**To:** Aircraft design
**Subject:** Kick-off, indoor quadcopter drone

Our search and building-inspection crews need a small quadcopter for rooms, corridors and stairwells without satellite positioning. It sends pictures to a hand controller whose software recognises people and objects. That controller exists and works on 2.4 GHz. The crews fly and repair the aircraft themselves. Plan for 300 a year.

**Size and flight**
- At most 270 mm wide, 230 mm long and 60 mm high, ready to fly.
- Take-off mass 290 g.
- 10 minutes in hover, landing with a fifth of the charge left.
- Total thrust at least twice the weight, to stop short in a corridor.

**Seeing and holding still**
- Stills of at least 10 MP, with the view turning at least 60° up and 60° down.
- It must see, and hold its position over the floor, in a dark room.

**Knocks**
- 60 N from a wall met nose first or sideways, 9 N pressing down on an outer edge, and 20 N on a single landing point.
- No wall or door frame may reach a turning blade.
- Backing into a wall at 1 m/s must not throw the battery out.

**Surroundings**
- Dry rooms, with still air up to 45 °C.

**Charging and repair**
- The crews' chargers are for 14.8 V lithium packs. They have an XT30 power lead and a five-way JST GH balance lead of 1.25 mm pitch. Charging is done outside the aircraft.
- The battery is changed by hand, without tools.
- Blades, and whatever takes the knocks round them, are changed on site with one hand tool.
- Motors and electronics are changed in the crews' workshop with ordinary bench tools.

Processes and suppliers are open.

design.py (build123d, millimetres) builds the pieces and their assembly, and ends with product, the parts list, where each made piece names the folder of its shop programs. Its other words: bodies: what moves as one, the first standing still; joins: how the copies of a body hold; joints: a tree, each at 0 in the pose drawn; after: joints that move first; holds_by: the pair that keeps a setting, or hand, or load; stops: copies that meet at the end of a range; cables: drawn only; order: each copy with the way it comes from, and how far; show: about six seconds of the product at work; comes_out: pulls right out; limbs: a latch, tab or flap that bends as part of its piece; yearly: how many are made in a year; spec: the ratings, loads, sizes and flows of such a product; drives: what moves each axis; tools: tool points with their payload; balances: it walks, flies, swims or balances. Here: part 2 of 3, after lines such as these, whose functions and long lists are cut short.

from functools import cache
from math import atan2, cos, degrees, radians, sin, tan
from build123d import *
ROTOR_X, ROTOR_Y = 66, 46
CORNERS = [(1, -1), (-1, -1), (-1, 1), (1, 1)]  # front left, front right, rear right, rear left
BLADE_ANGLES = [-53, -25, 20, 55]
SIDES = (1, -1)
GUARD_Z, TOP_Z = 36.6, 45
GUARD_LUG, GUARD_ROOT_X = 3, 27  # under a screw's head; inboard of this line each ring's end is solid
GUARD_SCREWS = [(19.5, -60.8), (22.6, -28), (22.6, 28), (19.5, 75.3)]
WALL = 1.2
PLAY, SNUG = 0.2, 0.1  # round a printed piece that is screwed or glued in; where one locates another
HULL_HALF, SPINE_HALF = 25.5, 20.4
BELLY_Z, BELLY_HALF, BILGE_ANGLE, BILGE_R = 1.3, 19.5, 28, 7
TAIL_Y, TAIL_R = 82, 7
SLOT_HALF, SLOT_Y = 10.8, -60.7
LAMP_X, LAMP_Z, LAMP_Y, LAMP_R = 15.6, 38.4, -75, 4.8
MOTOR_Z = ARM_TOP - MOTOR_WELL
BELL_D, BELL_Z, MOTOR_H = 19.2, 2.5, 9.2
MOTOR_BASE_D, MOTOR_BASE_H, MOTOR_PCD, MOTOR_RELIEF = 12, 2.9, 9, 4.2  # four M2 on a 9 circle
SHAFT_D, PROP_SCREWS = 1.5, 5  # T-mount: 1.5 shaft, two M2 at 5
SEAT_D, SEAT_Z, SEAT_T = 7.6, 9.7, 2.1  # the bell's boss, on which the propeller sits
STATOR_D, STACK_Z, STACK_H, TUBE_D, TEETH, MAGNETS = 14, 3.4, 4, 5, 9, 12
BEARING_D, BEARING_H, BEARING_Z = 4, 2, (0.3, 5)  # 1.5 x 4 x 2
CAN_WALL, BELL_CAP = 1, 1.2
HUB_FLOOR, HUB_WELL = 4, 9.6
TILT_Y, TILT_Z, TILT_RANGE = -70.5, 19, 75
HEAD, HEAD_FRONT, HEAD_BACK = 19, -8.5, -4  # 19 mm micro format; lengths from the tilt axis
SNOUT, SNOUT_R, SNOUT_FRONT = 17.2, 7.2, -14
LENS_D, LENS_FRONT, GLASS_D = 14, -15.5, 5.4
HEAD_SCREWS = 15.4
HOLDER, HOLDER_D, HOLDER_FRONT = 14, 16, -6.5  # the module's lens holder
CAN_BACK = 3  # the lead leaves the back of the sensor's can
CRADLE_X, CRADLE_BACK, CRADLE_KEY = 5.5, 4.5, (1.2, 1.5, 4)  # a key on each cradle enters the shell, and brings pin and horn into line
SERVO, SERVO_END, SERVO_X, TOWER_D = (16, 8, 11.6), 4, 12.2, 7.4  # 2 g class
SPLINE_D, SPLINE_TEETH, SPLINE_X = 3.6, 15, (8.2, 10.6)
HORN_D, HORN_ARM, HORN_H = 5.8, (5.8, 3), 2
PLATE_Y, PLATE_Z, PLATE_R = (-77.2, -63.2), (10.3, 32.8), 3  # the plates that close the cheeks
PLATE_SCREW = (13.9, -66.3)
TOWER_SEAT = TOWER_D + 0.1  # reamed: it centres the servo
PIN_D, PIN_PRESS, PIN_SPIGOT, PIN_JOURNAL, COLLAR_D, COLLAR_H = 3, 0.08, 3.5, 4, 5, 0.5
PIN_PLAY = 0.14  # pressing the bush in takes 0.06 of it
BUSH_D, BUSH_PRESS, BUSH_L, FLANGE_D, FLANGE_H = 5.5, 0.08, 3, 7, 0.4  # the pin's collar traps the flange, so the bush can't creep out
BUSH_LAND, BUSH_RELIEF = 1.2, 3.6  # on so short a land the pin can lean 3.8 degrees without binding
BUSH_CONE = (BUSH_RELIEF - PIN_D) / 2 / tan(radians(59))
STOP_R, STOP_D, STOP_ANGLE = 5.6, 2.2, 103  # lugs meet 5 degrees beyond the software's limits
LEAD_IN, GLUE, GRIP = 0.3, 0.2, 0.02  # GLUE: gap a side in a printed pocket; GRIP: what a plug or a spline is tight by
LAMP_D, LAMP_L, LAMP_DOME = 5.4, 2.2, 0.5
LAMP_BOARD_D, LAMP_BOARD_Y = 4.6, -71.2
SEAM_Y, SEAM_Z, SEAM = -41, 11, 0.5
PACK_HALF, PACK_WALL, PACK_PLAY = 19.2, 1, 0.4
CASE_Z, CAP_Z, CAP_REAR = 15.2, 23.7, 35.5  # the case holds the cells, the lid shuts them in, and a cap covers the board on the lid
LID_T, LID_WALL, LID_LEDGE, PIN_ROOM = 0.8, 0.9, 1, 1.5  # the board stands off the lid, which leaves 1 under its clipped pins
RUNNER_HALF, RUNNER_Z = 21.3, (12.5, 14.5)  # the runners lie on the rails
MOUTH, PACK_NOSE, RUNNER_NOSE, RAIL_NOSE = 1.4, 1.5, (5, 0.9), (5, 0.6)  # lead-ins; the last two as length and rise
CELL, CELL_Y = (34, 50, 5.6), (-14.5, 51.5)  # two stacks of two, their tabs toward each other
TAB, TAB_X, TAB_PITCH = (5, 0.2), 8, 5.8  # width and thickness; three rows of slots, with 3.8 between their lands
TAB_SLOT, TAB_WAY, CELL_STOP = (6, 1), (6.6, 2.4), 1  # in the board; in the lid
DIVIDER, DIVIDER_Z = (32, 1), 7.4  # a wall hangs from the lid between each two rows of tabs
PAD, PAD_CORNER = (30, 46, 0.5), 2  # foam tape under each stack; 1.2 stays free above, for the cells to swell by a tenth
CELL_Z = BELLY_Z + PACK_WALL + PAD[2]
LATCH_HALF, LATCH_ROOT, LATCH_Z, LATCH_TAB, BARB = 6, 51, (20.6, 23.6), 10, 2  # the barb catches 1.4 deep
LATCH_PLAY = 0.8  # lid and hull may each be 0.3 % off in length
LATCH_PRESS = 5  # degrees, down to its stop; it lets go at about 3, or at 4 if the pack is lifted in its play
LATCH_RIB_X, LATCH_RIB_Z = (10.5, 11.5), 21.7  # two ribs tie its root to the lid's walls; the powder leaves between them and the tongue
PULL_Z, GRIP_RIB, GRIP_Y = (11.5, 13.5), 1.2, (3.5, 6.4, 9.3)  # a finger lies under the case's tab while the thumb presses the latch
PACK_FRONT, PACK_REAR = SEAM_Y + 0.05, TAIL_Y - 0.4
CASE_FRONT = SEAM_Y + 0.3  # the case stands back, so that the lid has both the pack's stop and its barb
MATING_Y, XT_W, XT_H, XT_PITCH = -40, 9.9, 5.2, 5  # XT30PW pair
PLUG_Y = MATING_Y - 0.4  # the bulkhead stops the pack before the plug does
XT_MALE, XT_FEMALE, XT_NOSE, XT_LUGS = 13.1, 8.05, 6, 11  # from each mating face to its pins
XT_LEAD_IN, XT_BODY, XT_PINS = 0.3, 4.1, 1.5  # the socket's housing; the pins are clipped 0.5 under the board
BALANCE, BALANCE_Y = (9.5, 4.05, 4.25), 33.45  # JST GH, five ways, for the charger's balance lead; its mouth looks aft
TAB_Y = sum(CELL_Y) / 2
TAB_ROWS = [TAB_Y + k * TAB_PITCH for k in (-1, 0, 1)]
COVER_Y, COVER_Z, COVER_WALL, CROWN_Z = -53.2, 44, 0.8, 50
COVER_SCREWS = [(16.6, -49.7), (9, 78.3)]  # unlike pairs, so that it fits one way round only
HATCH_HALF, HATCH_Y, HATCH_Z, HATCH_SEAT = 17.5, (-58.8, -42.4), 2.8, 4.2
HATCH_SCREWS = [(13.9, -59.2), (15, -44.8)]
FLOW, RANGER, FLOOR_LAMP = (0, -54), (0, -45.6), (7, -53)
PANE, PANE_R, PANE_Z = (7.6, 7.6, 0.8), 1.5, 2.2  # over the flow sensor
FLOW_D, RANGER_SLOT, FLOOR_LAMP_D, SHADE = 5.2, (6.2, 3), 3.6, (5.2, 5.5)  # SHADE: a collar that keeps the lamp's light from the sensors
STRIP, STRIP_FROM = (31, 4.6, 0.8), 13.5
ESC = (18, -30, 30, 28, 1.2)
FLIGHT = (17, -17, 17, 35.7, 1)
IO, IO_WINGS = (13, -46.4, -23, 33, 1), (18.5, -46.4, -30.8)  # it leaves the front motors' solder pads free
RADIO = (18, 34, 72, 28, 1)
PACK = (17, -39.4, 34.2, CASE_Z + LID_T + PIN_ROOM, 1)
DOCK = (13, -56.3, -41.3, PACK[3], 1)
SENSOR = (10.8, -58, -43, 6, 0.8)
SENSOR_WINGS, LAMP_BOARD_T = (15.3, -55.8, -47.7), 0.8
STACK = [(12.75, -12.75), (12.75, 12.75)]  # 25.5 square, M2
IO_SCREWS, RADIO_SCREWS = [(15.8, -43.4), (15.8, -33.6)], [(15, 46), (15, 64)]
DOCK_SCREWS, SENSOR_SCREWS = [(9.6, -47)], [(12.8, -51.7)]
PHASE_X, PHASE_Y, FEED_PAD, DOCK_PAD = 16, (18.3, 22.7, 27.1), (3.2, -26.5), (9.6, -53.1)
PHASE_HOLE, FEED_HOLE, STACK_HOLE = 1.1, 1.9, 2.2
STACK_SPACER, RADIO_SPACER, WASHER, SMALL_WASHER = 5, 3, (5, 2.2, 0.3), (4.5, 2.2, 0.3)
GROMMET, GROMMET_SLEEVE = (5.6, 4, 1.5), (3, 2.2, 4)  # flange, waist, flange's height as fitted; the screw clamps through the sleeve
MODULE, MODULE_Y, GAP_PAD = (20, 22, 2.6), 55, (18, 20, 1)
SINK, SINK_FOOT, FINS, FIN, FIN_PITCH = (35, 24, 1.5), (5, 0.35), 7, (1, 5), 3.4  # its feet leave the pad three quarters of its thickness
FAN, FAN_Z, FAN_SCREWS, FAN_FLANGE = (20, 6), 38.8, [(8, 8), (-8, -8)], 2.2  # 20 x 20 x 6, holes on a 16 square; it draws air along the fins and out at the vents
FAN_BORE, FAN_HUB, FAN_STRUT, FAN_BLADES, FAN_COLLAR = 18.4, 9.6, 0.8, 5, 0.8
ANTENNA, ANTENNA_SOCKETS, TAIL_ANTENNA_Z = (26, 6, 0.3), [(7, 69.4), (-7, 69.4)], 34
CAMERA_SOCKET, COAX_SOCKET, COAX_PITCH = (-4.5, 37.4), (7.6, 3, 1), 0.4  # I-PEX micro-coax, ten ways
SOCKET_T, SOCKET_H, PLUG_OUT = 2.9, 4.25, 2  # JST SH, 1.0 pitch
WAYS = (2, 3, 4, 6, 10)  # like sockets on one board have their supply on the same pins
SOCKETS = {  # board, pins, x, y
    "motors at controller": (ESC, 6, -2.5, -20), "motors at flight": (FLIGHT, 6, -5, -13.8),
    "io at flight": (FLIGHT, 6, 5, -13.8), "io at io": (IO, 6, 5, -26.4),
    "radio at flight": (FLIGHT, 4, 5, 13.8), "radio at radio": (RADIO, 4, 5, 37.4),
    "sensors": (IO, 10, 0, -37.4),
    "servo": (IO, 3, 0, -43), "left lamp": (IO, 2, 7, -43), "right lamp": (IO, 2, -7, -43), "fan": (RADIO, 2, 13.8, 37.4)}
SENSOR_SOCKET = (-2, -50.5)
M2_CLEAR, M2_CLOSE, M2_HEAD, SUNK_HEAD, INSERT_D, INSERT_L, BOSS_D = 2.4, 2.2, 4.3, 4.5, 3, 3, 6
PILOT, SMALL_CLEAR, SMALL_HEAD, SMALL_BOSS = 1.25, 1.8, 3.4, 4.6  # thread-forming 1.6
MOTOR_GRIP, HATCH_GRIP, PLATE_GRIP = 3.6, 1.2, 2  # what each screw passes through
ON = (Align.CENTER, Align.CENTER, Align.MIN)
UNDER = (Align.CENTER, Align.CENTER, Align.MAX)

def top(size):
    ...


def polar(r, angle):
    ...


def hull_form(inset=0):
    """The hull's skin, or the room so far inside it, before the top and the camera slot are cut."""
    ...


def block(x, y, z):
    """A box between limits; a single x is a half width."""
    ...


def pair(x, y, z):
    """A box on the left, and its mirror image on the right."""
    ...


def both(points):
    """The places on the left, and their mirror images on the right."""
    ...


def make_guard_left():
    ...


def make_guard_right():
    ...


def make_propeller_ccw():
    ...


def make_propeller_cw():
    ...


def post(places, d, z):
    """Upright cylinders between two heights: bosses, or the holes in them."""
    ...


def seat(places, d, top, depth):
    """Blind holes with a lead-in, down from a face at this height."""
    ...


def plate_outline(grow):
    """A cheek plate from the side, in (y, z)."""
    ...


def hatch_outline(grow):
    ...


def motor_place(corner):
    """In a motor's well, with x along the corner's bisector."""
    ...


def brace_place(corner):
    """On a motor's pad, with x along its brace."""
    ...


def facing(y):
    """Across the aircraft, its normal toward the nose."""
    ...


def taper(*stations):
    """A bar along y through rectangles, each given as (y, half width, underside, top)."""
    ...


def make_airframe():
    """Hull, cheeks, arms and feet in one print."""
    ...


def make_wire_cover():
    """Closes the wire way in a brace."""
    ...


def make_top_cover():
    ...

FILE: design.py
def make_belly_cover():
    """Carries the downward sensors, between the camera slot and the battery."""
    with BuildPart() as cover:
        extrude(hatch_outline(0), amount=HATCH_Z, dir=(0, 0, 1))
        add(post(both(HATCH_SCREWS), 4.9, (HATCH_Z - 0.5, HATCH_SEAT)))
        add(post(both(SENSOR_SCREWS), 4, (HATCH_Z - 0.5, SENSOR[3])))
        add(post([FLOOR_LAMP], SHADE[0], (HATCH_Z - 0.5, SHADE[1])))
        add(hull_form(), mode=Mode.INTERSECT)
        add(post(both(HATCH_SCREWS), SMALL_HEAD, (0, HATCH_SEAT - HATCH_GRIP)), mode=Mode.SUBTRACT)
        add(post(both(HATCH_SCREWS), SMALL_CLEAR, (0, HATCH_SEAT)), mode=Mode.SUBTRACT)
        add(seat(both(SENSOR_SCREWS), PILOT, SENSOR[3], 3.8), mode=Mode.SUBTRACT)
        with BuildSketch():
            with Locations(FLOW):
                Circle(FLOW_D / 2)
            with Locations(FLOOR_LAMP):
                Circle(FLOOR_LAMP_D / 2)
            with Locations(RANGER):
                SlotOverall(*RANGER_SLOT)
        extrude(amount=SHADE[1], mode=Mode.SUBTRACT)
        with BuildSketch(Plane.XY.offset(PANE_Z)):  # the window's seat
            with Locations(FLOW):
                RectangleRounded(PANE[0] + 2 * GLUE, PANE[1] + 2 * GLUE, PANE_R + GLUE)
        extrude(amount=PANE[2], mode=Mode.SUBTRACT)
    return cover.part


def make_sensor_window():
    with BuildPart() as pane:
        with BuildSketch():
            RectangleRounded(*PANE[:2], PANE_R)
        extrude(amount=PANE[2])
    return pane.part


def make_headlight_lens():
    """Its axis is z, the dome on top."""
    with BuildPart() as lens:
        with BuildSketch(Plane.XZ):
            with BuildLine():
                Polyline((0, LAMP_L), (0, 0), (LAMP_D / 2, 0), (LAMP_D / 2, LAMP_L - LAMP_DOME))
                TangentArc((0, LAMP_L), (LAMP_D / 2, LAMP_L - LAMP_DOME), tangent=(1, 0))
            make_face()
        revolve(axis=Axis.Z)
    return lens.part


# ---- Camera head and tilt drive. The head's pieces have their origin on the tilt axis.

def holder_outline(grow):
    with BuildSketch() as outline:
        Rectangle(HOLDER + 2 * grow, HOLDER + 2 * grow)
        Circle(HOLDER_D / 2 + grow, mode=Mode.INTERSECT)
    return outline.sketch


def cradle_keys(across=0, along=0):
    """The left and the right cradle's key, or with play their notches in the shell.."""
    deep, long, high = CRADLE_KEY
    return pair((HEAD / 2 - deep - along, HEAD / 2), (HEAD_BACK - long - along, HEAD_BACK), (-high / 2 - across, high / 2 + across))


def make_camera_shell():
    with BuildPart() as shell:
        with BuildSketch(facing(HEAD_BACK)):
            RectangleRounded(HEAD, HEAD, (HEAD - HEAD_SCREWS) / 2)
        extrude(amount=HEAD_BACK - HEAD_FRONT)
        with BuildSketch(facing(HEAD_FRONT)):
            RectangleRounded(SNOUT, SNOUT, SNOUT_R)
        extrude(amount=HEAD_FRONT - SNOUT_FRONT)
        fillet(shell.edges().group_by(Axis.Y)[0], 1)
        extrude(facing(HEAD_BACK) * holder_outline(PLAY), amount=HEAD_BACK - HOLDER_FRONT, dir=(0, -1, 0), mode=Mode.SUBTRACT)
        add(cradle_keys(SNUG / 2, PLAY), mode=Mode.SUBTRACT)
        with BuildSketch(facing(0)):
            Circle(LENS_D / 2 + GLUE)
            with GridLocations(HEAD_SCREWS, HEAD_SCREWS, 2, 2):
                Circle(SMALL_CLEAR / 2)
        extrude(amount=-LENS_FRONT, mode=Mode.SUBTRACT)
    return shell.part


def make_camera_module():
    """Stepped lens barrel, holder and sensor can."""
    r, front = LENS_D / 2, LENS_FRONT
    steps = [(r - 1.4 - 0.7 * k - 0.7 * tread, front + 0.5 + 0.35 * k) for k in range(4) for tread in (0, 1)]
    with BuildPart() as module:
        with BuildSketch():
            Polygon((0, HOLDER_FRONT), (r, HOLDER_FRONT), (r, front + 0.3), (r - 0.3, front), (r - 0.6, front), (r - 0.6, front + 0.2), (r - 0.8, front + 0.2),
                    (r - 0.8, front), (r - 1.4, front), *steps[:-1], (GLASS_D / 2, steps[-1][1]), (GLASS_D / 2, front + 1.9),
                    (GLASS_D / 2 + 0.5, front + 1.9), (GLASS_D / 2 + 0.5, front + 2.4), (0, front + 2.4), align=None)
        revolve(axis=Axis.Y)
        extrude(facing(HEAD_BACK) * holder_outline(0), amount=HEAD_BACK - HOLDER_FRONT, dir=(0, -1, 0))
        with BuildSketch(facing(HEAD_BACK)):
            RectangleRounded(2 * CRADLE_X - 0.6, 12, 1)
        extrude(amount=HEAD_BACK - CAN_BACK)
    return module.part


def make_camera_glass():
    with BuildPart() as glass:
        with BuildSketch():
            with BuildLine():
                Polyline((0, LENS_FRONT + 0.7), (0, LENS_FRONT + 2.4), (GLASS_D / 2 + 0.5, LENS_FRONT + 2.4), (GLASS_D / 2 + 0.5, LENS_FRONT + 1.9),
                         (GLASS_D / 2, LENS_FRONT + 1.9), (GLASS_D / 2, LENS_FRONT + 1.5))
                TangentArc((0, LENS_FRONT + 0.7), (GLASS_D / 2, LENS_FRONT + 1.5), tangent=(1, 0))
            make_face()
        revolve(axis=Axis.Y)
    return glass.part


def cradle_blank(side):
    """One side of the camera's back: it clamps the module into the shell.."""
    with BuildPart() as cradle:
        with BuildSketch(Plane.YZ.offset(side * CRADLE_X)) as outline:
            with Locations((HEAD_BACK, 0)):
                Rectangle(CRADLE_BACK - HEAD_BACK, HEAD, align=(Align.MIN, Align.CENTER))
            fillet(outline.vertices().group_by(Axis.X)[-1], 4)
        extrude(amount=side * (HEAD / 2 - CRADLE_X))
        with BuildSketch(facing(HEAD_BACK)):
            with Locations(*[(side * HEAD_SCREWS / 2, s * HEAD_SCREWS / 2) for s in SIDES]):
                Circle(PILOT / 2)
        extrude(amount=-4.2, mode=Mode.SUBTRACT)
        add(cradle_keys()[SIDES.index(side)])
    return cradle.part


def horn_outline(grow):
    with BuildSketch() as outline:
        Circle(HORN_D / 2 + grow)
        with Locations((0, (HORN_ARM[0] - HORN_ARM[1] / 2) / 2)):
            SlotCenterToCenter(HORN_ARM[0] - HORN_ARM[1] / 2, HORN_ARM[1] + 2 * grow, rotation=90)
    return outline.sketch


def spline_outline(d):
    with BuildSketch() as outline:
        Polygon(*[polar(d / 2 - 0.2 * (k % 2), 180 * k / SPLINE_TEETH) for k in range(2 * SPLINE_TEETH)], align=None)
    return outline.sketch


def make_drive_cradle():
    with BuildPart() as cradle:
        add(cradle_blank(1))
        extrude(Plane.YZ.offset(SPLINE_X[0]) * horn_outline(SNUG), amount=3, dir=(1, 0, 0), mode=Mode.SUBTRACT)
        with Locations(Plane.YZ.offset(SPLINE_X[0] - WALL)):
            Cylinder(SMALL_CLEAR / 2, 6, mode=Mode.SUBTRACT)
            Cylinder(SMALL_HEAD / 2 + 0.1, 3, align=UNDER, mode=Mode.SUBTRACT)
    return cradle.part


def make_idle_cradle():
    with BuildPart() as cradle:
        add(cradle_blank(-1))
        with Locations(Plane.YZ.offset(-HEAD / 2)):
            Cylinder(PIN_D / 2, 10, mode=Mode.SUBTRACT)
            Cone(PIN_D / 2 + LEAD_IN, PIN_D / 2, LEAD_IN, align=ON, mode=Mode.SUBTRACT)
            with Locations((0, STOP_R)):
                Cylinder(STOP_D / 2, 1, align=UNDER)
    return cradle.part


def cheek_plate():
    """Closes the left cheek."""
    x, y = PLATE_SCREW
    with BuildPart() as plate:
        extrude(Plane.YZ.offset(SLOT_HALF) * plate_outline(0), amount=WALL, dir=(1, 0, 0))
        extrude(Plane.YZ.offset(SLOT_HALF + WALL) * plate_outline(0), amount=x + 2.4 - SLOT_HALF - WALL, dir=(1, 0, 0))
        add(block((SLOT_HALF + WALL, HULL_HALF), (-90, y - 2.4), (0, TOP_Z)), mode=Mode.SUBTRACT)
        add(block((SLOT_HALF + WALL, HULL_HALF), (-90, 0), (TILT_Z - SERVO_END - GLUE, TOP_Z)), mode=Mode.SUBTRACT)
    return plate.part


def servo_outline(grow):
    with BuildSketch() as outline:
        with Locations((0, SERVO[0] / 2 - SERVO_END)):
            RectangleRounded(SERVO[1] + 2 * grow, SERVO[0] + 2 * grow, 0.6 + grow)
    return outline.sketch


def make_servo_plate():
    inside = Plane((SLOT_HALF + WALL, TILT_Y, TILT_Z), x_dir=(0, 1, 0), z_dir=(1, 0, 0))
    with BuildPart() as plate:
        add(cheek_plate())
        extrude(inside * servo_outline(1.1), amount=6, dir=(1, 0, 0))  # sleeve
        extrude(inside.offset(SERVO_X - SLOT_HALF - WALL) * servo_outline(GLUE), amount=8, dir=(1, 0, 0), mode=Mode.SUBTRACT)
        with Locations(inside):
            Cylinder(TOWER_SEAT / 2, 6, mode=Mode.SUBTRACT)
        add(post([PLATE_SCREW], PILOT, (0, TILT_Z - SERVO_END)), mode=Mode.SUBTRACT)
    return plate.part


def make_pivot_plate():
    face = Plane((-SLOT_HALF, TILT_Y, TILT_Z), x_dir=(0, 1, 0), z_dir=(1, 0, 0))
    with BuildPart() as plate:
        add(cheek_plate().mirror(Plane.YZ))
        with Locations(face):
            Cylinder(BUSH_D / 2 + WALL, BUSH_L, align=UNDER)
            Cylinder(BUSH_D / 2, 2 * BUSH_L + 4, mode=Mode.SUBTRACT)
            with Locations(*[polar(STOP_R, 90 + s * STOP_ANGLE) for s in SIDES]):
                Cylinder(STOP_D / 2, 1, align=ON)
        add(post([(-PLATE_SCREW[0], PLATE_SCREW[1])], PILOT, (0, TILT_Z - SERVO_END - GLUE)), mode=Mode.SUBTRACT)
    return plate.part


def make_servo_case():
    with BuildPart() as case:
        extrude(Plane.YZ.offset(SERVO_X) * servo_outline(0), amount=SERVO[2], dir=(1, 0, 0))
        chamfer(case.edges().group_by(Axis.X)[-1], LEAD_IN)
        with Locations(Plane.YZ.offset(SPLINE_X[1])):
            Cylinder(TOWER_D / 2, SERVO_X - SPLINE_X[1], align=ON)
            Cylinder(SPLINE_D / 2 + 0.03, 4, align=ON, mode=Mode.SUBTRACT)
    return case.part


def make_servo_output():
    with BuildPart() as output:
        extrude(Plane.YZ.offset(SPLINE_X[0]) * spline_outline(SPLINE_D), amount=SPLINE_X[1] - SPLINE_X[0], dir=(1, 0, 0))
        with Locations(Plane.YZ.offset(SPLINE_X[1])):
            Cylinder(SPLINE_D / 2, 3.95, align=ON)
        with Locations(Plane.YZ.offset(SPLINE_X[0])):
            Cylinder(0.8, 4, align=ON, mode=Mode.SUBTRACT)
    return output.part


def make_servo_horn():
    with BuildPart() as horn:
        extrude(Plane.YZ.offset(SPLINE_X[0]) * horn_outline(0), amount=HEAD / 2 - SPLINE_X[0], dir=(1, 0, 0))
        with Locations(Plane.YZ.offset(SPLINE_X[0])):
            Cylinder(HORN_D / 2, HORN_H, align=ON)
        extrude(Plane.YZ.offset(SPLINE_X[0]) * spline_outline(SPLINE_D - 2 * GRIP), amount=HORN_H, dir=(1, 0, 0), mode=Mode.SUBTRACT)
    return horn.part


def make_pivot_pin():
    """z = 0 is the collar's face on the cradle."""
    with BuildPart() as pin:
        Cylinder((PIN_D + PIN_PRESS) / 2, PIN_SPIGOT, align=UNDER)
        Cylinder(COLLAR_D / 2, COLLAR_H, align=ON)
        Cylinder((PIN_D - PIN_PLAY) / 2, COLLAR_H + PIN_JOURNAL, align=ON)
        chamfer(pin.edges().group_by(Axis.Z)[0] + pin.edges().group_by(Axis.Z)[-1], LEAD_IN)
    return pin.part


def make_pivot_bush():
    """z = 0 is the flange's face on the plate."""
    with BuildPart() as bush:
        Cylinder(FLANGE_D / 2, FLANGE_H, align=UNDER)
        Cylinder((BUSH_D + BUSH_PRESS) / 2, BUSH_L, align=ON)
        chamfer(bush.edges().group_by(Axis.Z)[-1], LEAD_IN)
        Cylinder(PIN_D / 2, 20, mode=Mode.SUBTRACT)
        with Locations((0, 0, BUSH_LAND - FLANGE_H)):  # the relief ends in its drill's point
            Cone(PIN_D / 2, BUSH_RELIEF / 2, BUSH_CONE, align=ON, mode=Mode.SUBTRACT)
            with Locations((0, 0, BUSH_CONE)):
                Cylinder(BUSH_RELIEF / 2, BUSH_L, align=ON, mode=Mode.SUBTRACT)
    return bush.part


# ---- Battery

def pack_plan(inset, rear):
    """The pack above its shoulder: its front corners are bevelled, to find the bay."""
    with BuildSketch() as plan:
        with Locations((0, PACK_FRONT + inset)):
            Rectangle(2 * (PACK_HALF - inset), rear - PACK_FRONT - 2 * inset, align=(Align.CENTER, Align.MIN))
        chamfer(plan.vertices().group_by(Axis.Y)[0], PACK_NOSE - 0.6 * inset)
    return plan.sketch


def runners():
    """Pointed at the front.."""
    (low, high), (length, rise), nose = RUNNER_Z, RUNNER_NOSE, PACK_FRONT + PACK_NOSE
    return taper((nose, PACK_HALF - 0.5, low + rise, high), (nose + length, RUNNER_HALF, low, high), (TAIL_Y - 1.5, RUNNER_HALF, low, high))


def dividers(grow=0):
    """The lid's walls between the rows of tabs, or the notches in the case's ribs that locate the lid by them.."""
    half, thick = DIVIDER[0] / 2 + grow, DIVIDER[1] / 2 + grow
    return [block(half, (y - thick, y + thick), (DIVIDER_Z - grow, CASE_Z)) for y in (TAB_Y - TAB_PITCH / 2, TAB_Y + TAB_PITCH / 2)]


def board_seat(grow):
    """The battery board's outline."""
    half, front, rear = PACK[:3]
    with BuildSketch() as outline:
        with Locations((0, (front + rear) / 2)):
            RectangleRounded(2 * (half + grow), rear - front + 2 * grow, 1 + max(grow, 0))
    return outline.sketch


def skirts(grow=0):
    """The cap's two skirts, or their rebates in the lid.."""
    return pair((PACK_HALF - LID_WALL - grow, PACK_HALF + grow), (PACK_FRONT + 3 - grow, CAP_REAR - 3 + grow), (CASE_Z + LID_T, top(PACK)))


def grip_ribs(z):
    """Across a tab at the pack's tail."""
    return [Solid.make_cylinder(GRIP_RIB / 2, 2 * LATCH_HALF, Plane((-LATCH_HALF, TAIL_Y + y, z), z_dir=(1, 0, 0))) for y in GRIP_Y]

def make_battery_case():
    under, floor, inner = SEAM_Z - SEAM, BELLY_Z + PACK_WALL - 0.2, PACK_HALF - PACK_WALL / 2
    with BuildPart() as room:
        add(hull_form(PACK_WALL))
        add(block(HULL_HALF, (PACK_FRONT, TAIL_Y), (0, under - PACK_WALL)), mode=Mode.INTERSECT)
        extrude(Plane.XY.offset(under - 2) * pack_plan(PACK_WALL, PACK_REAR), amount=CASE_Z - under + 2, dir=(0, 0, 1))
        add(block(HULL_HALF, (SEAM_Y, CASE_FRONT + PACK_WALL), (0, CASE_Z)), mode=Mode.SUBTRACT)
    with BuildPart() as case:
        add(hull_form())
        add(block(HULL_HALF + 1, (PACK_FRONT, TAIL_Y + 1), (0, under)), mode=Mode.INTERSECT)
        extrude(Plane.XY.offset(under) * pack_plan(0, PACK_REAR), amount=CASE_Z - under, dir=(0, 0, 1))
        add(block(HULL_HALF + 1, (SEAM_Y, CASE_FRONT), (0, CASE_Z)), mode=Mode.SUBTRACT)
        add(runners())
        add(room.part, mode=Mode.SUBTRACT)
        add([block(LATCH_HALF, (PACK_REAR - 0.5, TAIL_Y + LATCH_TAB), PULL_Z), *grip_ribs(PULL_Z[0])])

        # Ribs and walls round the cells
        with BuildSketch(Plane.XY.offset(floor)):
            with Locations(*both([(CELL[0] / 2 + PLAY + 0.7, y + d) for y in CELL_Y for d in (-16, 16)])):
                Rectangle(1.4, 1)
        extrude(amount=9)
        ends = [y + s * (CELL[1] / 2 + PLAY) for y in CELL_Y for s in (-1, 1)]
        stop_z, beside_tabs = (floor, CASE_Z - 1.6), TAB[0] / 2 + 1
        for span in ((ends[1], ends[1] + CELL_STOP), (ends[2] - CELL_STOP, ends[2])):  # each stack's tab end bears beside and between its tabs
            add([block(TAB_X - beside_tabs, span, stop_z), *pair((TAB_X + beside_tabs, inner), span, stop_z)])
        add(block(inner, (ends[3], ends[3] + CELL_STOP), (floor + 0.3, stop_z[1])))  # bulkhead behind the rear stack, braced to the tail
        add(pair((LATCH_HALF - CELL_STOP, LATCH_HALF), (ends[3], PACK_REAR - 0.5), (BELLY_Z + TAIL_R - 2, stop_z[1])))
        add([block((x - CELL_STOP / 2, x + CELL_STOP / 2), (ends[1], ends[2]), (floor, CASE_Z)) for x in (0, DIVIDER[0] / 2 - 1.6, 1.6 - DIVIDER[0] / 2)])  # these carry the lid
        add(dividers(GLUE), mode=Mode.SUBTRACT)
    return case.part


def make_battery_lid():
    """A hard deck between the cells and the board, which is bonded into a seat on it. Its front is the pack's stop, its tongue the latch.."""
    front, rear, deck, catch = PACK_FRONT, PACK_REAR, CASE_Z + LID_T, TAIL_Y - WALL - LATCH_PLAY
    low, high = LATCH_Z
    with BuildPart() as walls:
        add(dividers())
        chamfer(walls.edges().group_by(Axis.Z)[0].filter_by(Axis.X), LEAD_IN / 2)
    with BuildPart() as lid:
        extrude(Plane.XY.offset(CASE_Z) * pack_plan(0, rear), amount=LID_T, dir=(0, 0, 1))
        extrude(Plane.XY.offset(deck) * pack_plan(0, CAP_REAR), amount=top(PACK) - deck, dir=(0, 0, 1))
        extrude(Plane.XY.offset(deck) * board_seat(-LID_LEDGE), amount=PIN_ROOM, dir=(0, 0, 1), mode=Mode.SUBTRACT)
        extrude(Plane.XY.offset(PACK[3]) * board_seat(GLUE), amount=PACK[4], dir=(0, 0, 1), mode=Mode.SUBTRACT)  # its end walls take the plug's force
        add(skirts(GLUE), mode=Mode.SUBTRACT)
        add(block(XT_W / 2 + 2 * PACK_PLAY, (front - 1, PACK[1]), (top(PACK) - 0.6, CAP_Z)), mode=Mode.SUBTRACT)  # room for the plug
        with BuildSketch(Plane.XY.offset(CASE_Z)):
            with Locations(*both([(TAB_X, y) for y in TAB_ROWS])):
                RectangleRounded(*TAB_WAY, 0.6)
        extrude(amount=LID_T, mode=Mode.SUBTRACT)
        add(walls.part)
        lip = PACK_HALF - PACK_WALL - GLUE
        add(pair((lip - 0.7, lip), (front + 2.5, rear - 2), (CASE_Z - 1.4, CASE_Z)))

        # The latch, with its ribs and the rear wall that stops it
        add(block(PACK_HALF, (rear - LID_WALL, rear), (CASE_Z, CAP_Z)))
        add(block(LATCH_RIB_X[1], (LATCH_ROOT - 4, LATCH_ROOT), (CASE_Z + 0.5, LATCH_RIB_Z)))
        with BuildSketch(Plane.YZ.offset(LATCH_RIB_X[0])):
            Polygon((CAP_REAR, CASE_Z + 0.5), (rear - 0.5, CASE_Z + 0.5), (rear - 0.5, LATCH_RIB_Z), (LATCH_ROOT - 4, LATCH_RIB_Z), (CAP_REAR, top(PACK)), align=None)
        mirror(extrude(amount=LATCH_RIB_X[1] - LATCH_RIB_X[0]), Plane.YZ)
        add(block(LATCH_HALF + 0.6, (rear - 2, rear + 1), (low - (TAIL_Y - LATCH_ROOT) * tan(radians(LATCH_PRESS)), CAP_Z + 1)), mode=Mode.SUBTRACT)
        with BuildSketch(Plane.YZ) as latch:
            Polygon((LATCH_ROOT - 4, CASE_Z + 0.5), (LATCH_ROOT, CASE_Z + 0.5), (LATCH_ROOT, low), (TAIL_Y + LATCH_TAB, low), (TAIL_Y + LATCH_TAB, high),
                    (catch, high), (catch, high + BARB), (catch - 0.8, high + BARB), (catch - 4.8, high), (LATCH_ROOT - 3, high), (LATCH_ROOT - 4, LATCH_RIB_Z), align=None)
            fillet(latch.vertices().sort_by_distance((LATCH_ROOT, low, 0))[0], 1)
        extrude(amount=LATCH_HALF, both=True)
        add(grip_ribs(high))
    return lid.part


def make_battery_cap():
    """Covers the battery's board. The power socket is bedded in a window of its roof, which takes a knock on the socket's nose.."""
    front, low, ceiling = PACK_FRONT, top(PACK), CAP_Z - LID_T
    with BuildPart() as room:
        extrude(Plane.XY.offset(low) * pack_plan(LID_WALL, CAP_REAR), amount=ceiling - low, dir=(0, 0, 1))
        add(taper((front + LID_WALL, PACK_HALF, 0, ceiling - 1), (front + LID_WALL + 1, PACK_HALF, 0, ceiling), (CAP_REAR, PACK_HALF, 0, ceiling)), mode=Mode.INTERSECT)
    with BuildPart() as cap:
        extrude(Plane.XY.offset(low) * pack_plan(0, CAP_REAR), amount=CAP_Z - low, dir=(0, 0, 1))
        add(taper((front, PACK_HALF, 0, CAP_Z - PACK_NOSE), (front + PACK_NOSE, PACK_HALF, 0, CAP_Z), (CAP_REAR, PACK_HALF, 0, CAP_Z)), mode=Mode.INTERSECT)
        add(room.part, mode=Mode.SUBTRACT)
        add(skirts())
        add(block(XT_W / 2 + 2 * PACK_PLAY, (front - 1, MATING_Y + 0.5), (low, CAP_Z)), mode=Mode.SUBTRACT)  # room for the plug
        add(block(XT_W / 2 + GLUE, (front, MATING_Y + XT_BODY + GLUE), (low, CAP_Z)), mode=Mode.SUBTRACT)
        add(block(BALANCE[0] / 2 + PACK_PLAY, (BALANCE_Y - BALANCE[1] - PACK_PLAY, CAP_REAR), (low, CAP_Z)), mode=Mode.SUBTRACT)  # for the balance lead, and a finger on its catch
    return cap.part


def make_cell(level):
    """Its two flat tabs leave toward +y, and are bent up into the board. The upper cell lies the other way up.
    On the left the two cells' tabs share a slot, which links them; the lower cell's right tab reaches on to the middle row."""
    middle, tip = CELL[2] / 2, top(PACK) + 0.6 - CELL_Z - level * CELL[2]
    aside = (TAB_SLOT[1] - TAB[1]) / 2 * SIDES[level]  # each springs against a wall of its slot
    with BuildPart() as cell:
        Box(*CELL, align=ON)
        fillet(cell.edges().filter_by(Axis.Y), 1.5)
        for x, row in ((TAB_X, 0), (-TAB_X, 1 - level)):
            out = TAB_ROWS[row] - CELL_Y[0] + aside
            with BuildSketch(Plane.YZ.offset(x)):
                with BuildLine():
                    FilletPolyline((CELL[1] / 2 - 1, middle), (out, middle), (out, tip), radius=1)
                trace(line_width=TAB[1])
            extrude(amount=TAB[0] / 2, both=True)
    return cell.part


def make_cell_pad():
    with BuildPart() as pad:
        with BuildSketch():
            RectangleRounded(*PAD[:2], PAD_CORNER)
        extrude(amount=PAD[2])
    return pad.part


def make_balance_socket():
    """JST GH, 1.25 pitch, side entry. The origin is under its mouth, which looks to +y; the catch's window is the key."""
    wide, deep, high = BALANCE
    with BuildPart() as socket:
        add(block(wide / 2, (-deep, 0), (0, high)))
        add(block(wide / 2 - 0.9, (0.8 - deep, 0), (0.5, high - 1.5)), mode=Mode.SUBTRACT)
        add(block(wide / 4, (0.8 - deep, 0), (0.5, high - 0.5)), mode=Mode.SUBTRACT)
    return socket.part


def xt30_section(inset):
    """Across an XT30 housing: square on the plus side, bevelled on the minus side."""
    with BuildSketch() as section:
        with Locations((0, XT_H / 2)):
            Rectangle(XT_W - 2 * inset, XT_H - 2 * inset)
        chamfer(section.vertices().group_by(Axis.X)[-1], 1.3 - inset / 2)
    return section.sketch


def xt30_legs(way, body, reach):
    """The two bent contacts behind an XT30PW housing, and its two solder lugs, clipped short."""
    with BuildPart() as legs:
        for x in (-XT_PITCH / 2, XT_PITCH / 2):
            add(block((x - 0.8, x + 0.8), tuple(sorted((way * (body - 0.5), way * (reach + 0.8)))), (XT_H / 2 - 0.8, XT_H / 2 + 0.8)))
            add(post([(x, way * reach)], 1.5, (-XT_PINS, XT_H / 2)))
        for s in SIDES:
            add(block(tuple(sorted((s * (XT_W / 2 - 0.3), s * (XT_LUGS / 2 + 0.3)))), (way * 3.1 - 0.5, way * 3.1 + 0.5), (1.6, 3)))
            add(post([(s * XT_LUGS / 2, way * 3.1)], 0.5, (-XT_PINS, 2)))
    return legs.part


def make_power_plug():
    """XT30PW-M. The origin is under its mating face, which looks to +y."""
    with BuildPart() as plug:
        extrude(facing(0) * xt30_section(0), amount=9, dir=(0, -1, 0))
        add(xt30_legs(-1, 9, XT_MALE))
        extrude(facing(0) * xt30_section(0.5), amount=XT_NOSE + 0.3, dir=(0, -1, 0), mode=Mode.SUBTRACT)
        chamfer(plug.faces().sort_by(Axis.Y)[-1].inner_wires()[0].edges(), XT_LEAD_IN)
        with BuildSketch(facing(-1)):
            with Locations(*both([(XT_PITCH / 2, XT_H / 2)])):
                Circle(1)
        extrude(amount=XT_NOSE)
    return plug.part


def make_power_socket():
    """XT30PW-F. The origin is under its mating face, which looks to -y."""
    with BuildPart() as socket:
        extrude(facing(0) * xt30_section(0), amount=XT_BODY, dir=(0, 1, 0))
        add(xt30_legs(1, XT_BODY, XT_FEMALE))
        extrude(facing(0) * xt30_section(0.55), amount=XT_NOSE, dir=(0, -1, 0))
        chamfer(socket.faces().sort_by(Axis.Y)[0].edges(), XT_LEAD_IN)
        with BuildSketch(facing(0)):
            with Locations(*both([(XT_PITCH / 2, XT_H / 2)])):
                Circle(1)
        extrude(amount=XT_NOSE, mode=Mode.SUBTRACT)
    return socket.part


# ---- Boards, bare. Each lies in the aircraft's x and y, with its underside on z = 0.

def board(size, holes, wings=None, slots=()):
    half, front, rear, _, thick = size
    with BuildPart() as pcb:
        with BuildSketch() as outline:
            with Locations((0, (front + rear) / 2)):
                Rectangle(2 * half, rear - front)
            if wings:
                with Locations((0, (wings[1] + wings[2]) / 2)):
                    Rectangle(2 * wings[0], wings[2] - wings[1])
            fillet(outline.vertices(), 1)
            for places, d in holes:
                with Locations(*both(places)):
                    Circle(d / 2, mode=Mode.SUBTRACT)
            for place in both(slots):
                with Locations(place):
                    SlotOverall(*TAB_SLOT, mode=Mode.SUBTRACT)
        extrude(amount=thick)
    return pcb.part


def make_speed_controller():
    return board(ESC, [(STACK, STACK_HOLE), ([(PHASE_X, s * y) for y in PHASE_Y for s in SIDES], PHASE_HOLE), ([FEED_PAD], FEED_HOLE)])


def make_flight_board():
    return board(FLIGHT, [(STACK, GROMMET[1])])


def make_io_board():
    return board(IO, [(IO_SCREWS, SMALL_CLEAR)], IO_WINGS)


def make_radio_board():
    return board(RADIO, [(RADIO_SCREWS, STACK_HOLE)])


def make_sensor_board():
    return board(SENSOR, [(SENSOR_SCREWS, SMALL_CLEAR)], SENSOR_WINGS)


def make_dock_board():
    return board(DOCK, [(DOCK_SCREWS, GROMMET[1]), ([DOCK_PAD, (XT_PITCH / 2, PLUG_Y - XT_MALE)], FEED_HOLE), ([(XT_LUGS / 2, PLUG_Y - 3.1)], 1)])


def make_battery_board():
    return board(PACK, [([(XT_PITCH / 2, MATING_Y + XT_FEMALE)], FEED_HOLE), ([(XT_LUGS / 2, MATING_Y + 3.05)], 1)],
                 slots=[(TAB_X, y) for y in TAB_ROWS])


def make_headlight_board():
    with BuildPart() as pcb:
        Cylinder(LAMP_BOARD_D / 2, LAMP_BOARD_T, align=ON)
    return pcb.part


def sink_section():
    """The heat sink's profile, in (x, z)."""
    width, _, base = SINK
    fins = [(k - (FINS - 1) / 2) * FIN_PITCH for k in range(FINS)]
    comb = [p for x in fins[::-1] for p in ((x + FIN[0] / 2, base), (x + FIN[0] / 2, base + FIN[1]), (x - FIN[0] / 2, base + FIN[1]), (x - FIN[0] / 2, base))]
    inner, step = width / 2 - SINK_FOOT[0], SINK_FOOT[1]
    return [(-width / 2, 0), (-inner, 0), (-inner, step), (inner, step), (inner, 0), (width / 2, 0), (width / 2, base), *comb, (-width / 2, base)]


def make_heat_sink():
    with BuildPart() as sink:
        with BuildSketch(Plane.XZ):
            Polygon(*sink_section(), align=None)
        extrude(amount=SINK[1] / 2, both=True)
        add(post([(x, y - MODULE_Y) for x, y in both(RADIO_SCREWS)], STACK_HOLE, (0, SINK[2])), mode=Mode.SUBTRACT)
    return sink.part


def make_gap_pad():
    with BuildPart() as pad:
        with BuildSketch():
            RectangleRounded(*GAP_PAD[:2], 1)
        extrude(amount=GAP_PAD[2])
    return pad.part


# ---- Bought parts

def make_radio_module():
    with BuildPart() as module:
        Box(*MODULE[:2], 0.8, align=ON)
        with BuildSketch():
            RectangleRounded(MODULE[0] - 1.6, MODULE[1] - 1.6, 0.8)
        extrude(amount=MODULE[2])
    return module.part


def make_fan_frame():
    """Air enters below, and leaves past the struts on top."""
    side, high = FAN
    with BuildPart() as frame:
        with BuildSketch():
            RectangleRounded(side, side, 2)
        extrude(amount=high)
        corners = both([(x, y) for x, y in FAN_SCREWS])
        add(post(corners, SMALL_CLEAR, (0, high)) + post(corners, SMALL_HEAD, (0, high - FAN_FLANGE)) + post([(0, 0)], FAN_BORE, (0, high)), mode=Mode.SUBTRACT)
        with BuildSketch(Plane.XY.offset(high - FAN_STRUT)):
            Circle(FAN_HUB / 2)
            with PolarLocations(FAN_BORE / 4, 3, 30):
                Rectangle(FAN_BORE / 2 + 0.4, 1.2)
        extrude(amount=FAN_STRUT)
        add(post([(0, 0)], FAN_HUB - 2, (1.5, high)))  # the motor
        add(post([(0, 0)], 1.06, (1.5, high - FAN_STRUT)), mode=Mode.SUBTRACT)
    return frame.part


def make_fan_rotor():
    low, high = 0.5, FAN[1] - FAN_STRUT - 0.3
    with BuildPart() as blade:
        with BuildSketch(Plane.YZ.offset(FAN_HUB / 2 - 0.6)):
            with Locations((0, (low + high) / 2)):
                Rectangle(5.4, 0.4, rotation=40)
        extrude(amount=FAN_BORE / 2)
        add(tube(FAN_BORE - 0.6, FAN_HUB - 0.4, high), mode=Mode.INTERSECT)
    with BuildPart() as rotor:
        add(post([(0, 0)], FAN_HUB, (low, high)))
        add(post([(0, 0)], FAN_HUB - 1.6, (1.2, high)), mode=Mode.SUBTRACT)
        add(post([(0, 0)], 1, (low, FAN[1] - FAN_STRUT - 0.05)))
        with PolarLocations(0, FAN_BLADES):
            add(blade.part)
    return rotor.part


def make_camera_socket():
    """I-PEX micro-coax receptacle, 0.4 pitch; its slot lies off centre as the key."""
    with BuildPart() as socket:
        Box(*COAX_SOCKET, align=ON)
        add(block(COAX_SOCKET[0] / 2 - 1.2, (-0.4, 0.9), (0.3, COAX_SOCKET[2])), mode=Mode.SUBTRACT)
    return socket.part


def make_camera_plug():
    """The lead's shields end on its shell."""
    half, high = COAX_SOCKET[0] / 2, COAX_SOCKET[2]
    with BuildPart() as plug:
        add(block(half - 1.2 + GRIP, (-0.4 - GRIP, 0.9 + GRIP), (0.3, high)))
        add(block(half, (-2.2, 1.5), (high, high + 0.8)))
    return plug.part


def make_antenna():
    with BuildPart() as antenna:
        with BuildSketch():
            RectangleRounded(*ANTENNA[:2], 1)
        extrude(amount=ANTENNA[2])
    return antenna.part


def make_antenna_socket():
    """U.FL."""
    with BuildPart() as socket:
        Box(2.6, 2.6, 0.35, align=ON)
        Cylinder(1, 1.25, align=ON)
    return socket.part


def make_antenna_plug():
    with BuildPart() as plug:
        with Locations((0, 0, 0.4)):
            Cylinder(1.4, 1.9, align=ON)
            add(block(0.8, (0, 3.6), (0.4, 1.9)))
        Cylinder(1 - GRIP, 1.25, align=ON, mode=Mode.SUBTRACT)
    return plug.part


def make_socket(pins):
    """JST SH, 1.0 pitch: the mouth looks up, and its slot lies off centre as the key."""
    with BuildPart() as socket:
        Box(pins + 2, SOCKET_T, SOCKET_H, align=ON)
        add(block(pins / 2 + 0.5, (-1.1, 0.8), (1.25, SOCKET_H)), mode=Mode.SUBTRACT)
    return socket.part


def make_plug(pins):
    with BuildPart() as plug:
        add(block(pins / 2 + 0.5 + GRIP, (-1.1 - GRIP, 0.8 + GRIP), (1.25, SOCKET_H)))
        add(block(pins / 2 + 1, (-1.4, 1.4), (SOCKET_H, SOCKET_H + PLUG_OUT)))
    return plug.part


def make_motor_base():
    with BuildPart() as base:
        Cylinder(MOTOR_BASE_D / 2, MOTOR_BASE_H, align=ON)
        Cylinder(TUBE_D / 2, BEARING_Z[1] + BEARING_H, align=ON)
        Cylinder(BEARING_D / 2 - 0.3, 20, mode=Mode.SUBTRACT)
        add(post([(0, 0)], BEARING_D, (0, BEARING_Z[0] + BEARING_H)) + post([(0, 0)], BEARING_D, (BEARING_Z[1], MOTOR_H)), mode=Mode.SUBTRACT)
        with PolarLocations(MOTOR_PCD / 2, 4):
            Cylinder(1, 2 * MOTOR_BASE_H, mode=Mode.SUBTRACT)
    return base.part


def make_motor_stator():
    with BuildPart() as stator:
        with BuildSketch(Plane.XY.offset(STACK_Z)):
            Circle(STATOR_D / 2)
            Circle(STATOR_D / 2 - 0.6, mode=Mode.SUBTRACT)
            with PolarLocations(STATOR_D / 2, TEETH, 180 / TEETH):
                Rectangle(2, 1, mode=Mode.SUBTRACT)
            with PolarLocations(4.8, TEETH):
                Rectangle(3.8, 1.3)
            Circle(TUBE_D / 2 + 0.9)
            Circle(TUBE_D / 2, mode=Mode.SUBTRACT)
        extrude(amount=STACK_H)
    return stator.part


def make_motor_winding():
    with BuildPart() as coil:
        for r, width in ((4, 2.6), (6, 3.8)):
            with BuildSketch(Plane.YZ.offset(r)):
                with Locations((0, STACK_Z + STACK_H / 2)):
                    RectangleRounded(width, STACK_H + 0.9, 0.8)
        loft()
        add(block((3, 7), (-0.65, 0.65), (STACK_Z, STACK_Z + STACK_H)), mode=Mode.SUBTRACT)
    with BuildPart() as winding:
        with BuildSketch(Plane.XY.offset(STACK_Z - 0.4)):  # the links from coil to coil
            Circle(4.3)
            Circle(3.7, mode=Mode.SUBTRACT)
        extrude(amount=0.3)
        with PolarLocations(0, TEETH):
            add(coil.part)
    return winding.part


def make_motor_bell():
    with BuildPart() as bell:
        add(post([(0, 0)], BELL_D, (BELL_Z, MOTOR_H)))
        chamfer(bell.edges().group_by(Axis.Z)[-1], 1.3, 0.9)
        add(post([(0, 0)], BELL_D - 2 * CAN_WALL, (0, MOTOR_H - BELL_CAP)), mode=Mode.SUBTRACT)
        add(post([(0, 0)], SEAT_D, (SEAT_Z - SEAT_T, SEAT_Z)) + post([(0, 0)], 2.2, (BEARING_Z[1] + BEARING_H, MOTOR_H)))
        with PolarLocations(6, 6, 30):  # cooling windows between six spokes
            Cylinder(1.7, 2 * MOTOR_H + 1, mode=Mode.SUBTRACT)
        add(post(both([(PROP_SCREWS / 2, 0)]), 2, (0, SEAT_Z)) + post([(0, 0)], SHAFT_D, (0, SEAT_Z)), mode=Mode.SUBTRACT)
    return bell.part


def make_motor_magnets():
    with BuildPart() as magnets:
        with BuildSketch(Plane.XY.offset(STACK_Z - 0.2)):
            Circle(BELL_D / 2 - CAN_WALL)
            Circle(STATOR_D / 2 + 0.2, mode=Mode.SUBTRACT)
            with PolarLocations(STATOR_D / 2 + 0.4, MAGNETS):
                Rectangle(1.8, 0.7, mode=Mode.SUBTRACT)
        extrude(amount=STACK_H + 0.4)
    return magnets.part


def make_motor_shaft():
    """With the clip under the lower bearing."""
    with BuildPart() as shaft:
        add(post([(0, 0)], SHAFT_D, (-0.8, SEAT_Z + HUB_FLOOR - 0.3)))
        chamfer(shaft.edges().filter_by(GeomType.CIRCLE), 0.15)
        add(post([(0, 0)], 2.5, (0, BEARING_Z[0])))
    return shaft.part


def tube(outside, bore, height):
    with BuildPart() as ring:
        Cylinder(outside / 2, height, align=ON)
        Cylinder(bore / 2, height, align=ON, mode=Mode.SUBTRACT)
    return ring.part


def make_grommet():
    (flange, waist, height), bore = GROMMET, GROMMET_SLEEVE[0]
    with BuildPart() as grommet:
        add([tube(flange, bore, height), Pos(0, 0, height + FLIGHT[4]) * tube(flange, bore, height)])
        add(tube(waist, bore, 2 * height + FLIGHT[4]))
    return grommet.part


def make_cap_screw(length):
    """ISO 4762 M2."""
    with BuildPart() as screw:
        Cylinder(1.9, 2, align=ON)
        Cylinder(1, length, align=UNDER)
        chamfer(screw.edges().group_by(Axis.Z)[0] + screw.edges().group_by(Axis.Z)[-1], 0.2)
        with BuildSketch(Plane.XY.offset(2)):
            RegularPolygon(0.75, 6, major_radius=False)
        extrude(amount=-1.1, mode=Mode.SUBTRACT)
    return screw.part


def make_sunk_screw(length):
    """ISO 10642 M2."""
    with BuildPart() as screw:
        Cone(1, SUNK_HEAD / 2, SUNK_HEAD / 2 - 1, align=UNDER)
        Cylinder(1, length, align=UNDER)
        chamfer(screw.edges().group_by(Axis.Z)[0], 0.2)
        with BuildSketch():
            RegularPolygon(0.65, 6, major_radius=False)
        extrude(amount=-0.8, mode=Mode.SUBTRACT)
    return screw.part


def make_insert():
    with BuildPart() as insert:
        Cylinder(INSERT_D / 2, INSERT_L, align=UNDER)
        Cylinder(1, INSERT_L, align=UNDER, mode=Mode.SUBTRACT)
    return insert.part


def make_pan_screw(length, head=3, point=1.3):
    """1.6 across, cross recess; a thread-forming screw has a point."""
    with BuildPart() as screw:
        Cylinder(head / 2, 1.3, align=ON)
        fillet(screw.edges().group_by(Axis.Z)[-1], 0.6)
        Cylinder(0.8, length - point, align=UNDER)
        with Locations((0, 0, -length)):
            Cone(max(0.8 - point, 0.15), 0.8, point, align=ON)
        with BuildSketch(Plane.XY.offset(1.3)):
            Rectangle(1.6, 0.4)
            Rectangle(0.4, 1.6)
        extrude(amount=-0.7, mode=Mode.SUBTRACT)
    return screw.part


# ---- Places

def at(places, z, turn=(0, 0, 0)):
    return [Location((x, y, z), turn) for x, y in places]


def sockets(pins):
    return [name for name, s in SOCKETS.items() if s[1] == pins]


def socket_place(name):
    size, _, x, y = SOCKETS[name]
    return Pos(x, y, top(size))


FLIP = (180, 0, 0)
MOTORS = [motor_place(c) for c in CORNERS]
BELLS = [Location((sx * ROTOR_X, sy * ROTOR_Y, MOTOR_Z), angle) for (sx, sy), angle in zip(CORNERS, BLADE_ANGLES)]
TILT = Pos(0, TILT_Y, TILT_Z)
SENSOR_PLUG = Pos(*SENSOR_SOCKET, top(SENSOR) + SOCKET_T / 2) * Rot(0, 90, 0) * Rot(0, 0, 90)
STACKS = [Location((0, y, CELL_Z), turn) for y, turn in zip(CELL_Y, (0, 180))]
MOTOR_SEATS = [p * Location((*polar(MOTOR_PCD / 2, 90 * k), -MOTOR_GRIP), FLIP) for p in MOTORS for k in range(4)]
GROMMETS = at(both(STACK), FLIGHT[3] - GROMMET[2]) + at(both(DOCK_SCREWS), DOCK[3] - GROMMET[2])
FAN_PLACE = Pos(0, MODULE_Y, FAN_Z)
SINK_Z = top(RADIO) + RADIO_SPACER
STACK_TOP = top(FLIGHT) + GROMMET[2]
SIDE_ANTENNA = Location(Plane((SPINE_HALF - WALL, 46, 39.2), x_dir=(0, 1, 0), z_dir=(-1, 0, 0)))
TAIL_ANTENNA = Location(Plane((0, TAIL_Y - WALL, TAIL_ANTENNA_Z), x_dir=(1, 0, 0), z_dir=(0, -1, 0)))
INSERTS = at(both(GUARD_SCREWS), GUARD_Z) + at(both(COVER_SCREWS), COVER_Z - 1) + at(both(STACK + RADIO_SCREWS), ESC[3])

if __name__ == "__main__":
    base, stator, winding, bell, magnets, shaft = (make_motor_base(), make_motor_stator(), make_motor_winding(),
                                                   make_motor_bell(), make_motor_magnets(), make_motor_shaft())
    outer_ring, inner_ring = tube(BEARING_D, 2.86, BEARING_H), tube(2.8, SHAFT_D, BEARING_H)
    insert, sunk = make_insert(), make_sunk_screw(5)
    m2 = {length: make_cap_screw(length) for length in (6, 8, 14)}
    forming = {length: make_pan_screw(length) for length in (4, 5, 6, 8)}
    socket, plug = ({pins: make(pins) for pins in WAYS} for make in (make_socket, make_plug))
    strip, lens, lamp_board, pad = make_wire_cover(), make_headlight_lens(), make_headlight_board(), make_cell_pad()
    grommet, antenna, coax_socket, coax_plug = make_grommet(), make_antenna(), make_antenna_socket(), make_antenna_plug()
    long_spacer, short_spacer, ccw, cw = tube(5, 2.2, STACK_SPACER), tube(4, 2.2, RADIO_SPACER), make_propeller_ccw(), make_propeller_cw()
    cell, upper_cell = make_cell(0), make_cell(1)
    limiter, washer, small_washer = tube(*GROMMET_SLEEVE), tube(*WASHER), tube(*SMALL_WASHER)
    assembly = Compound(children=[
        Pos() * make_airframe(),  # Airframe-1
        Pos() * make_guard_left(),  # Left guard-1
        Pos() * make_guard_right(),  # Right guard-1
        Pos() * make_top_cover(),  # Top cover-1
        Pos() * make_belly_cover(),  # Belly cover-1
        Pos(*FLOW, PANE_Z) * make_sensor_window(),  # Sensor window-1
        *[brace_place(c) * Pos(STRIP_FROM, 0, 0) * strip for c in CORNERS],  # Wire cover
        *[p * insert for p in INSERTS],  # Insert
        *[p * m2[6] for p in at(both(GUARD_SCREWS), GUARD_Z + GUARD_LUG)],  # Guard screw
        *[p * sunk for p in at(both(COVER_SCREWS), TOP_Z)],  # Cover screw
        *[p * forming[6] for p in at(both(HATCH_SCREWS), HATCH_SEAT - HATCH_GRIP, FLIP)],  # Belly screw

        *[p * base for p in MOTORS],  # Motor base
        *[p * stator for p in MOTORS],  # Motor stator
        *[p * winding for p in MOTORS],  # Motor winding
        *[p * Pos(0, 0, z) * outer_ring for p in MOTORS for z in BEARING_Z],  # Motor bearing outer ring
        *[p * Pos(0, 0, z) * inner_ring for p in MOTORS for z in BEARING_Z],  # Motor bearing inner ring
        *[p * shaft for p in BELLS],  # Motor shaft
        *[p * magnets for p in BELLS],  # Motor magnets
        *[p * bell for p in BELLS],  # Motor bell
        *[p * small_washer for p in MOTOR_SEATS],  # Motor washer
        *[p * Pos(0, 0, SMALL_WASHER[2]) * m2[6] for p in MOTOR_SEATS],  # Motor screw
        *[p * Pos(0, 0, SEAT_Z) * ccw for p in BELLS[0::2]],  # Anticlockwise propeller
        *[p * Pos(0, 0, SEAT_Z) * cw for p in BELLS[1::2]],  # Clockwise propeller
        *[p * Pos(s * PROP_SCREWS / 2, 0, SEAT_Z + HUB_FLOOR) * m2[6] for p in BELLS for s in SIDES],  # Propeller screw

        Pos() * make_servo_plate(),  # Servo plate-1
        Pos() * make_pivot_plate(),  # Pivot plate-1
        *[p * forming[6] for p in at(both([PLATE_SCREW]), PLATE_Z[0] - PLATE_GRIP, FLIP)],  # Plate screw
        TILT * make_servo_case(),  # Tilt servo-1
        TILT * make_servo_output(),  # Servo output-1
        TILT * make_servo_horn(),  # Servo horn-1
        TILT * Pos(SPLINE_X[0] - WALL, 0, 0) * Rot(0, -90, 0) * make_pan_screw(4, 3.2, 0.2),  # Horn screw-1
        TILT * make_drive_cradle(),  # Drive cradle-1
        TILT * make_idle_cradle(),  # Idle cradle-1
        TILT * Pos(-HEAD / 2, 0, 0) * Rot(0, -90, 0) * make_pivot_pin(),  # Pivot pin-1
        TILT * Pos(-SLOT_HALF, 0, 0) * Rot(0, -90, 0) * make_pivot_bush(),  # Pivot bush-1
        TILT * make_camera_shell(),  # Camera shell-1
        TILT * make_camera_module(),  # Camera module-1
        TILT * make_camera_glass(),  # Camera glass-1
        *[TILT * Location((s * HEAD_SCREWS / 2, HEAD_FRONT, t * HEAD_SCREWS / 2), (90, 0, 0)) * forming[8] for s in SIDES for t in SIDES],  # Camera screw
        *[Location((s * LAMP_X, LAMP_BOARD_Y, LAMP_Z), (90, 0, 0)) * lamp_board for s in SIDES],  # Headlight board
        *[Location((s * LAMP_X, LAMP_Y + LAMP_L - LAMP_DOME, LAMP_Z), (90, 0, 0)) * lens for s in SIDES],  # Headlight lens

        Pos(0, 0, ESC[3]) * make_speed_controller(),  # Speed controller-1
        Pos(0, 0, FLIGHT[3]) * make_flight_board(),  # Flight board-1
        Pos(0, 0, IO[3]) * make_io_board(),  # IO board-1

        Pos(0, 0, RADIO[3]) * make_radio_board(),  # Radio board-1
        Pos(0, 0, SENSOR[3]) * make_sensor_board(),  # Sensor board-1
        Pos(0, 0, DOCK[3]) * make_dock_board(),  # Dock board-1
        Pos(0, PLUG_Y, top(DOCK)) * make_power_plug(),  # Power plug-1
        *[p * long_spacer for p in at(both(STACK), top(ESC))],  # Stack spacer
        *[p * grommet for p in GROMMETS],  # Grommet
        *[p * limiter for p in GROMMETS],  # Grommet sleeve
        *[p * Pos(0, 0, GROMMET_SLEEVE[2]) * washer for p in GROMMETS],  # Stack washer
        *[p * Pos(0, 0, GROMMET_SLEEVE[2] + WASHER[2]) * forming[8] for p in GROMMETS[4:]],  # Dock screw
        *[p * m2[14] for p in at(both(STACK), STACK_TOP + WASHER[2])],  # Stack screw
        Pos(0, MODULE_Y, top(RADIO)) * make_radio_module(),  # Radio module-1
        Pos(0, MODULE_Y, top(RADIO) + MODULE[2]) * make_gap_pad(),  # Thermal pad-1
        Pos(0, MODULE_Y, SINK_Z) * make_heat_sink(),  # Heat sink-1
        *[p * short_spacer for p in at(both(RADIO_SCREWS), top(RADIO))],  # Radio spacer
        *[p * m2[8] for p in at(both(RADIO_SCREWS), SINK_Z + SINK[2])],  # Radio screw
        *[p * forming[5] for p in at(both(IO_SCREWS), top(IO))],  # Board screw
        *[p * forming[4] for p in at(both(SENSOR_SCREWS), top(SENSOR))],  # Sensor screw
        FAN_PLACE * make_fan_frame(),  # Fan frame-1
        FAN_PLACE * make_fan_rotor(),  # Fan rotor-1
        *[FAN_PLACE * p * forming[6] for p in at(FAN_SCREWS, FAN[1] - FAN_FLANGE, FLIP)],  # Fan screw
        Pos(*CAMERA_SOCKET, top(RADIO)) * make_camera_socket(),  # Camera socket-1
        Pos(*CAMERA_SOCKET, top(RADIO)) * make_camera_plug(),  # Camera plug-1
        *[p * antenna for p in (SIDE_ANTENNA, TAIL_ANTENNA)],  # Antenna
        *[p * coax_socket for p in at(ANTENNA_SOCKETS, top(RADIO))],  # Antenna socket
        *[p * coax_plug for p in at(ANTENNA_SOCKETS, top(RADIO))],  # Antenna plug
        *[socket_place(name) * socket[2] for name in sockets(2)],  # Socket 2 pins
        *[socket_place(name) * socket[3] for name in sockets(3)],  # Socket 3 pins
        *[socket_place(name) * socket[4] for name in sockets(4)],  # Socket 4 pins
        *[socket_place(name) * socket[6] for name in sockets(6)],  # Socket 6 pins
        *[socket_place(name) * socket[10] for name in sockets(10)],  # Socket 10 pins
        SENSOR_PLUG * socket[10],  # Side socket 10 pins-1
        *[socket_place(name) * plug[2] for name in sockets(2)],  # Plug 2 pins
        *[socket_place(name) * plug[3] for name in sockets(3)],  # Plug 3 pins
        *[socket_place(name) * plug[4] for name in sockets(4)],  # Plug 4 pins
        *[socket_place(name) * plug[6] for name in sockets(6)],  # Plug 6 pins
        *[p * plug[10] for p in (*map(socket_place, sockets(10)), SENSOR_PLUG)],  # Plug 10 pins

        Pos() * make_battery_case(),  # Battery case-1
        Pos() * make_battery_lid(),  # Battery lid-1
        Pos() * make_battery_cap(),  # Battery cap-1
        *[p * cell for p in STACKS],  # Cell
        *[p * Pos(0, 0, CELL[2]) * upper_cell for p in STACKS],  # Upper cell
        *[p * Pos(0, 0, -PAD[2]) * pad for p in STACKS],  # Cell pad
        Pos(0, 0, PACK[3]) * make_battery_board(),  # Battery board-1
        Pos(0, MATING_Y, top(PACK)) * make_power_socket(),  # Power socket-1
        Pos(0, BALANCE_Y, top(PACK)) * make_balance_socket(),  # Balance socket-1
    ])


# ---- The product

def copies(name, *numbers):
    return [f"{name}-{n}" for n in numbers]


def run(name, first, last):
    return copies(name, *range(first, last + 1))


def made(name, material, finish):
    return {name: {"folder": name.lower().replace(" ", "_"), "material": material, "finish": finish}}


def bought(name, sold_as, material=None, finish=None, grams=None, **more):
    given = {"material": material, "finish": finish, "grams": grams}
    return {name: {"bought": sold_as, **{k: v for k, v in given.items() if v}, **more}}


def tapped(d, pitch, start, end):
    return {"male": False, "d": d, "pitch": pitch, "from": list(start), "to": list(end)}


def put(names, way=(0, 0, 1), travel=50):
    return {"put": [names] if isinstance(names, str) else names, "from": list(way), "travel": travel}


def cable(d, finish, body, start, *points, end, last_body=None):
    """A lead through these points; start and end are the ways in which it leaves and arrives."""
    ways = [start, *(tuple((Vector(b) - Vector(a)).normalized()) for a, b in zip(points, points[2:])), end]
    on = [body] + [last_body or body] * len(points)
    return {"d": d, "finish": f"{finish} rubber", "through": [[b, list(p), list(w)] for b, p, w in zip(on, points, ways)]}


def plug_top(name):
    size, _, x, y = SOCKETS[name]
    return x, y, top(size) + SOCKET_H + PLUG_OUT


def loop(first, second, crest):
    """A lead that arches from one plug to another, a core for each pin."""
    a, b, pins = plug_top(first), plug_top(second), SOCKETS[first][1]
    rise = [(p[0], p[1], max(a[2], b[2])) for p in (a, b)]
    points = [a, *([rise[0]] if rise[0] != a else []), (a[0] / 2 + b[0] / 2, a[1] / 2 + b[1] / 2, crest), *([rise[1]] if rise[1] != b else []), b]
    return [cable(WIRE, colour, "airframe", UP, *[(x + k - (pins - 1) / 2, y, z) for x, y, z in points], end=DOWN)
            for k, colour in enumerate(("red", "black", "yellow", "green", "blue", "white")[:pins])]


def ribbon(cores, start, *points, end, across=None, turn=0):
    """Cores (diameter, colour) side by side: in a row along x, or for the first so many points across another way."""
    ways, widths = [across] * turn + [LEFT] * len(points), [d + 0.2 for d, _ in cores]
    places = [sum(widths[:k]) + widths[k] / 2 - sum(widths) / 2 for k in range(len(cores))]
    return [cable(d, colour, "airframe", start, *[tuple(Vector(p) + Vector(w) * place) for p, w in zip(points, ways)], end=end)
            for place, (d, colour) in zip(places, cores)]


def bend(start, way, toward, radius, angle):
    """Four points along an arc that leaves start this way and curves toward that."""
    return [start + (way * sin(radians(a)) + toward * (1 - cos(radians(a)))) * radius for a in (angle * k / 3 for k in range(4))]
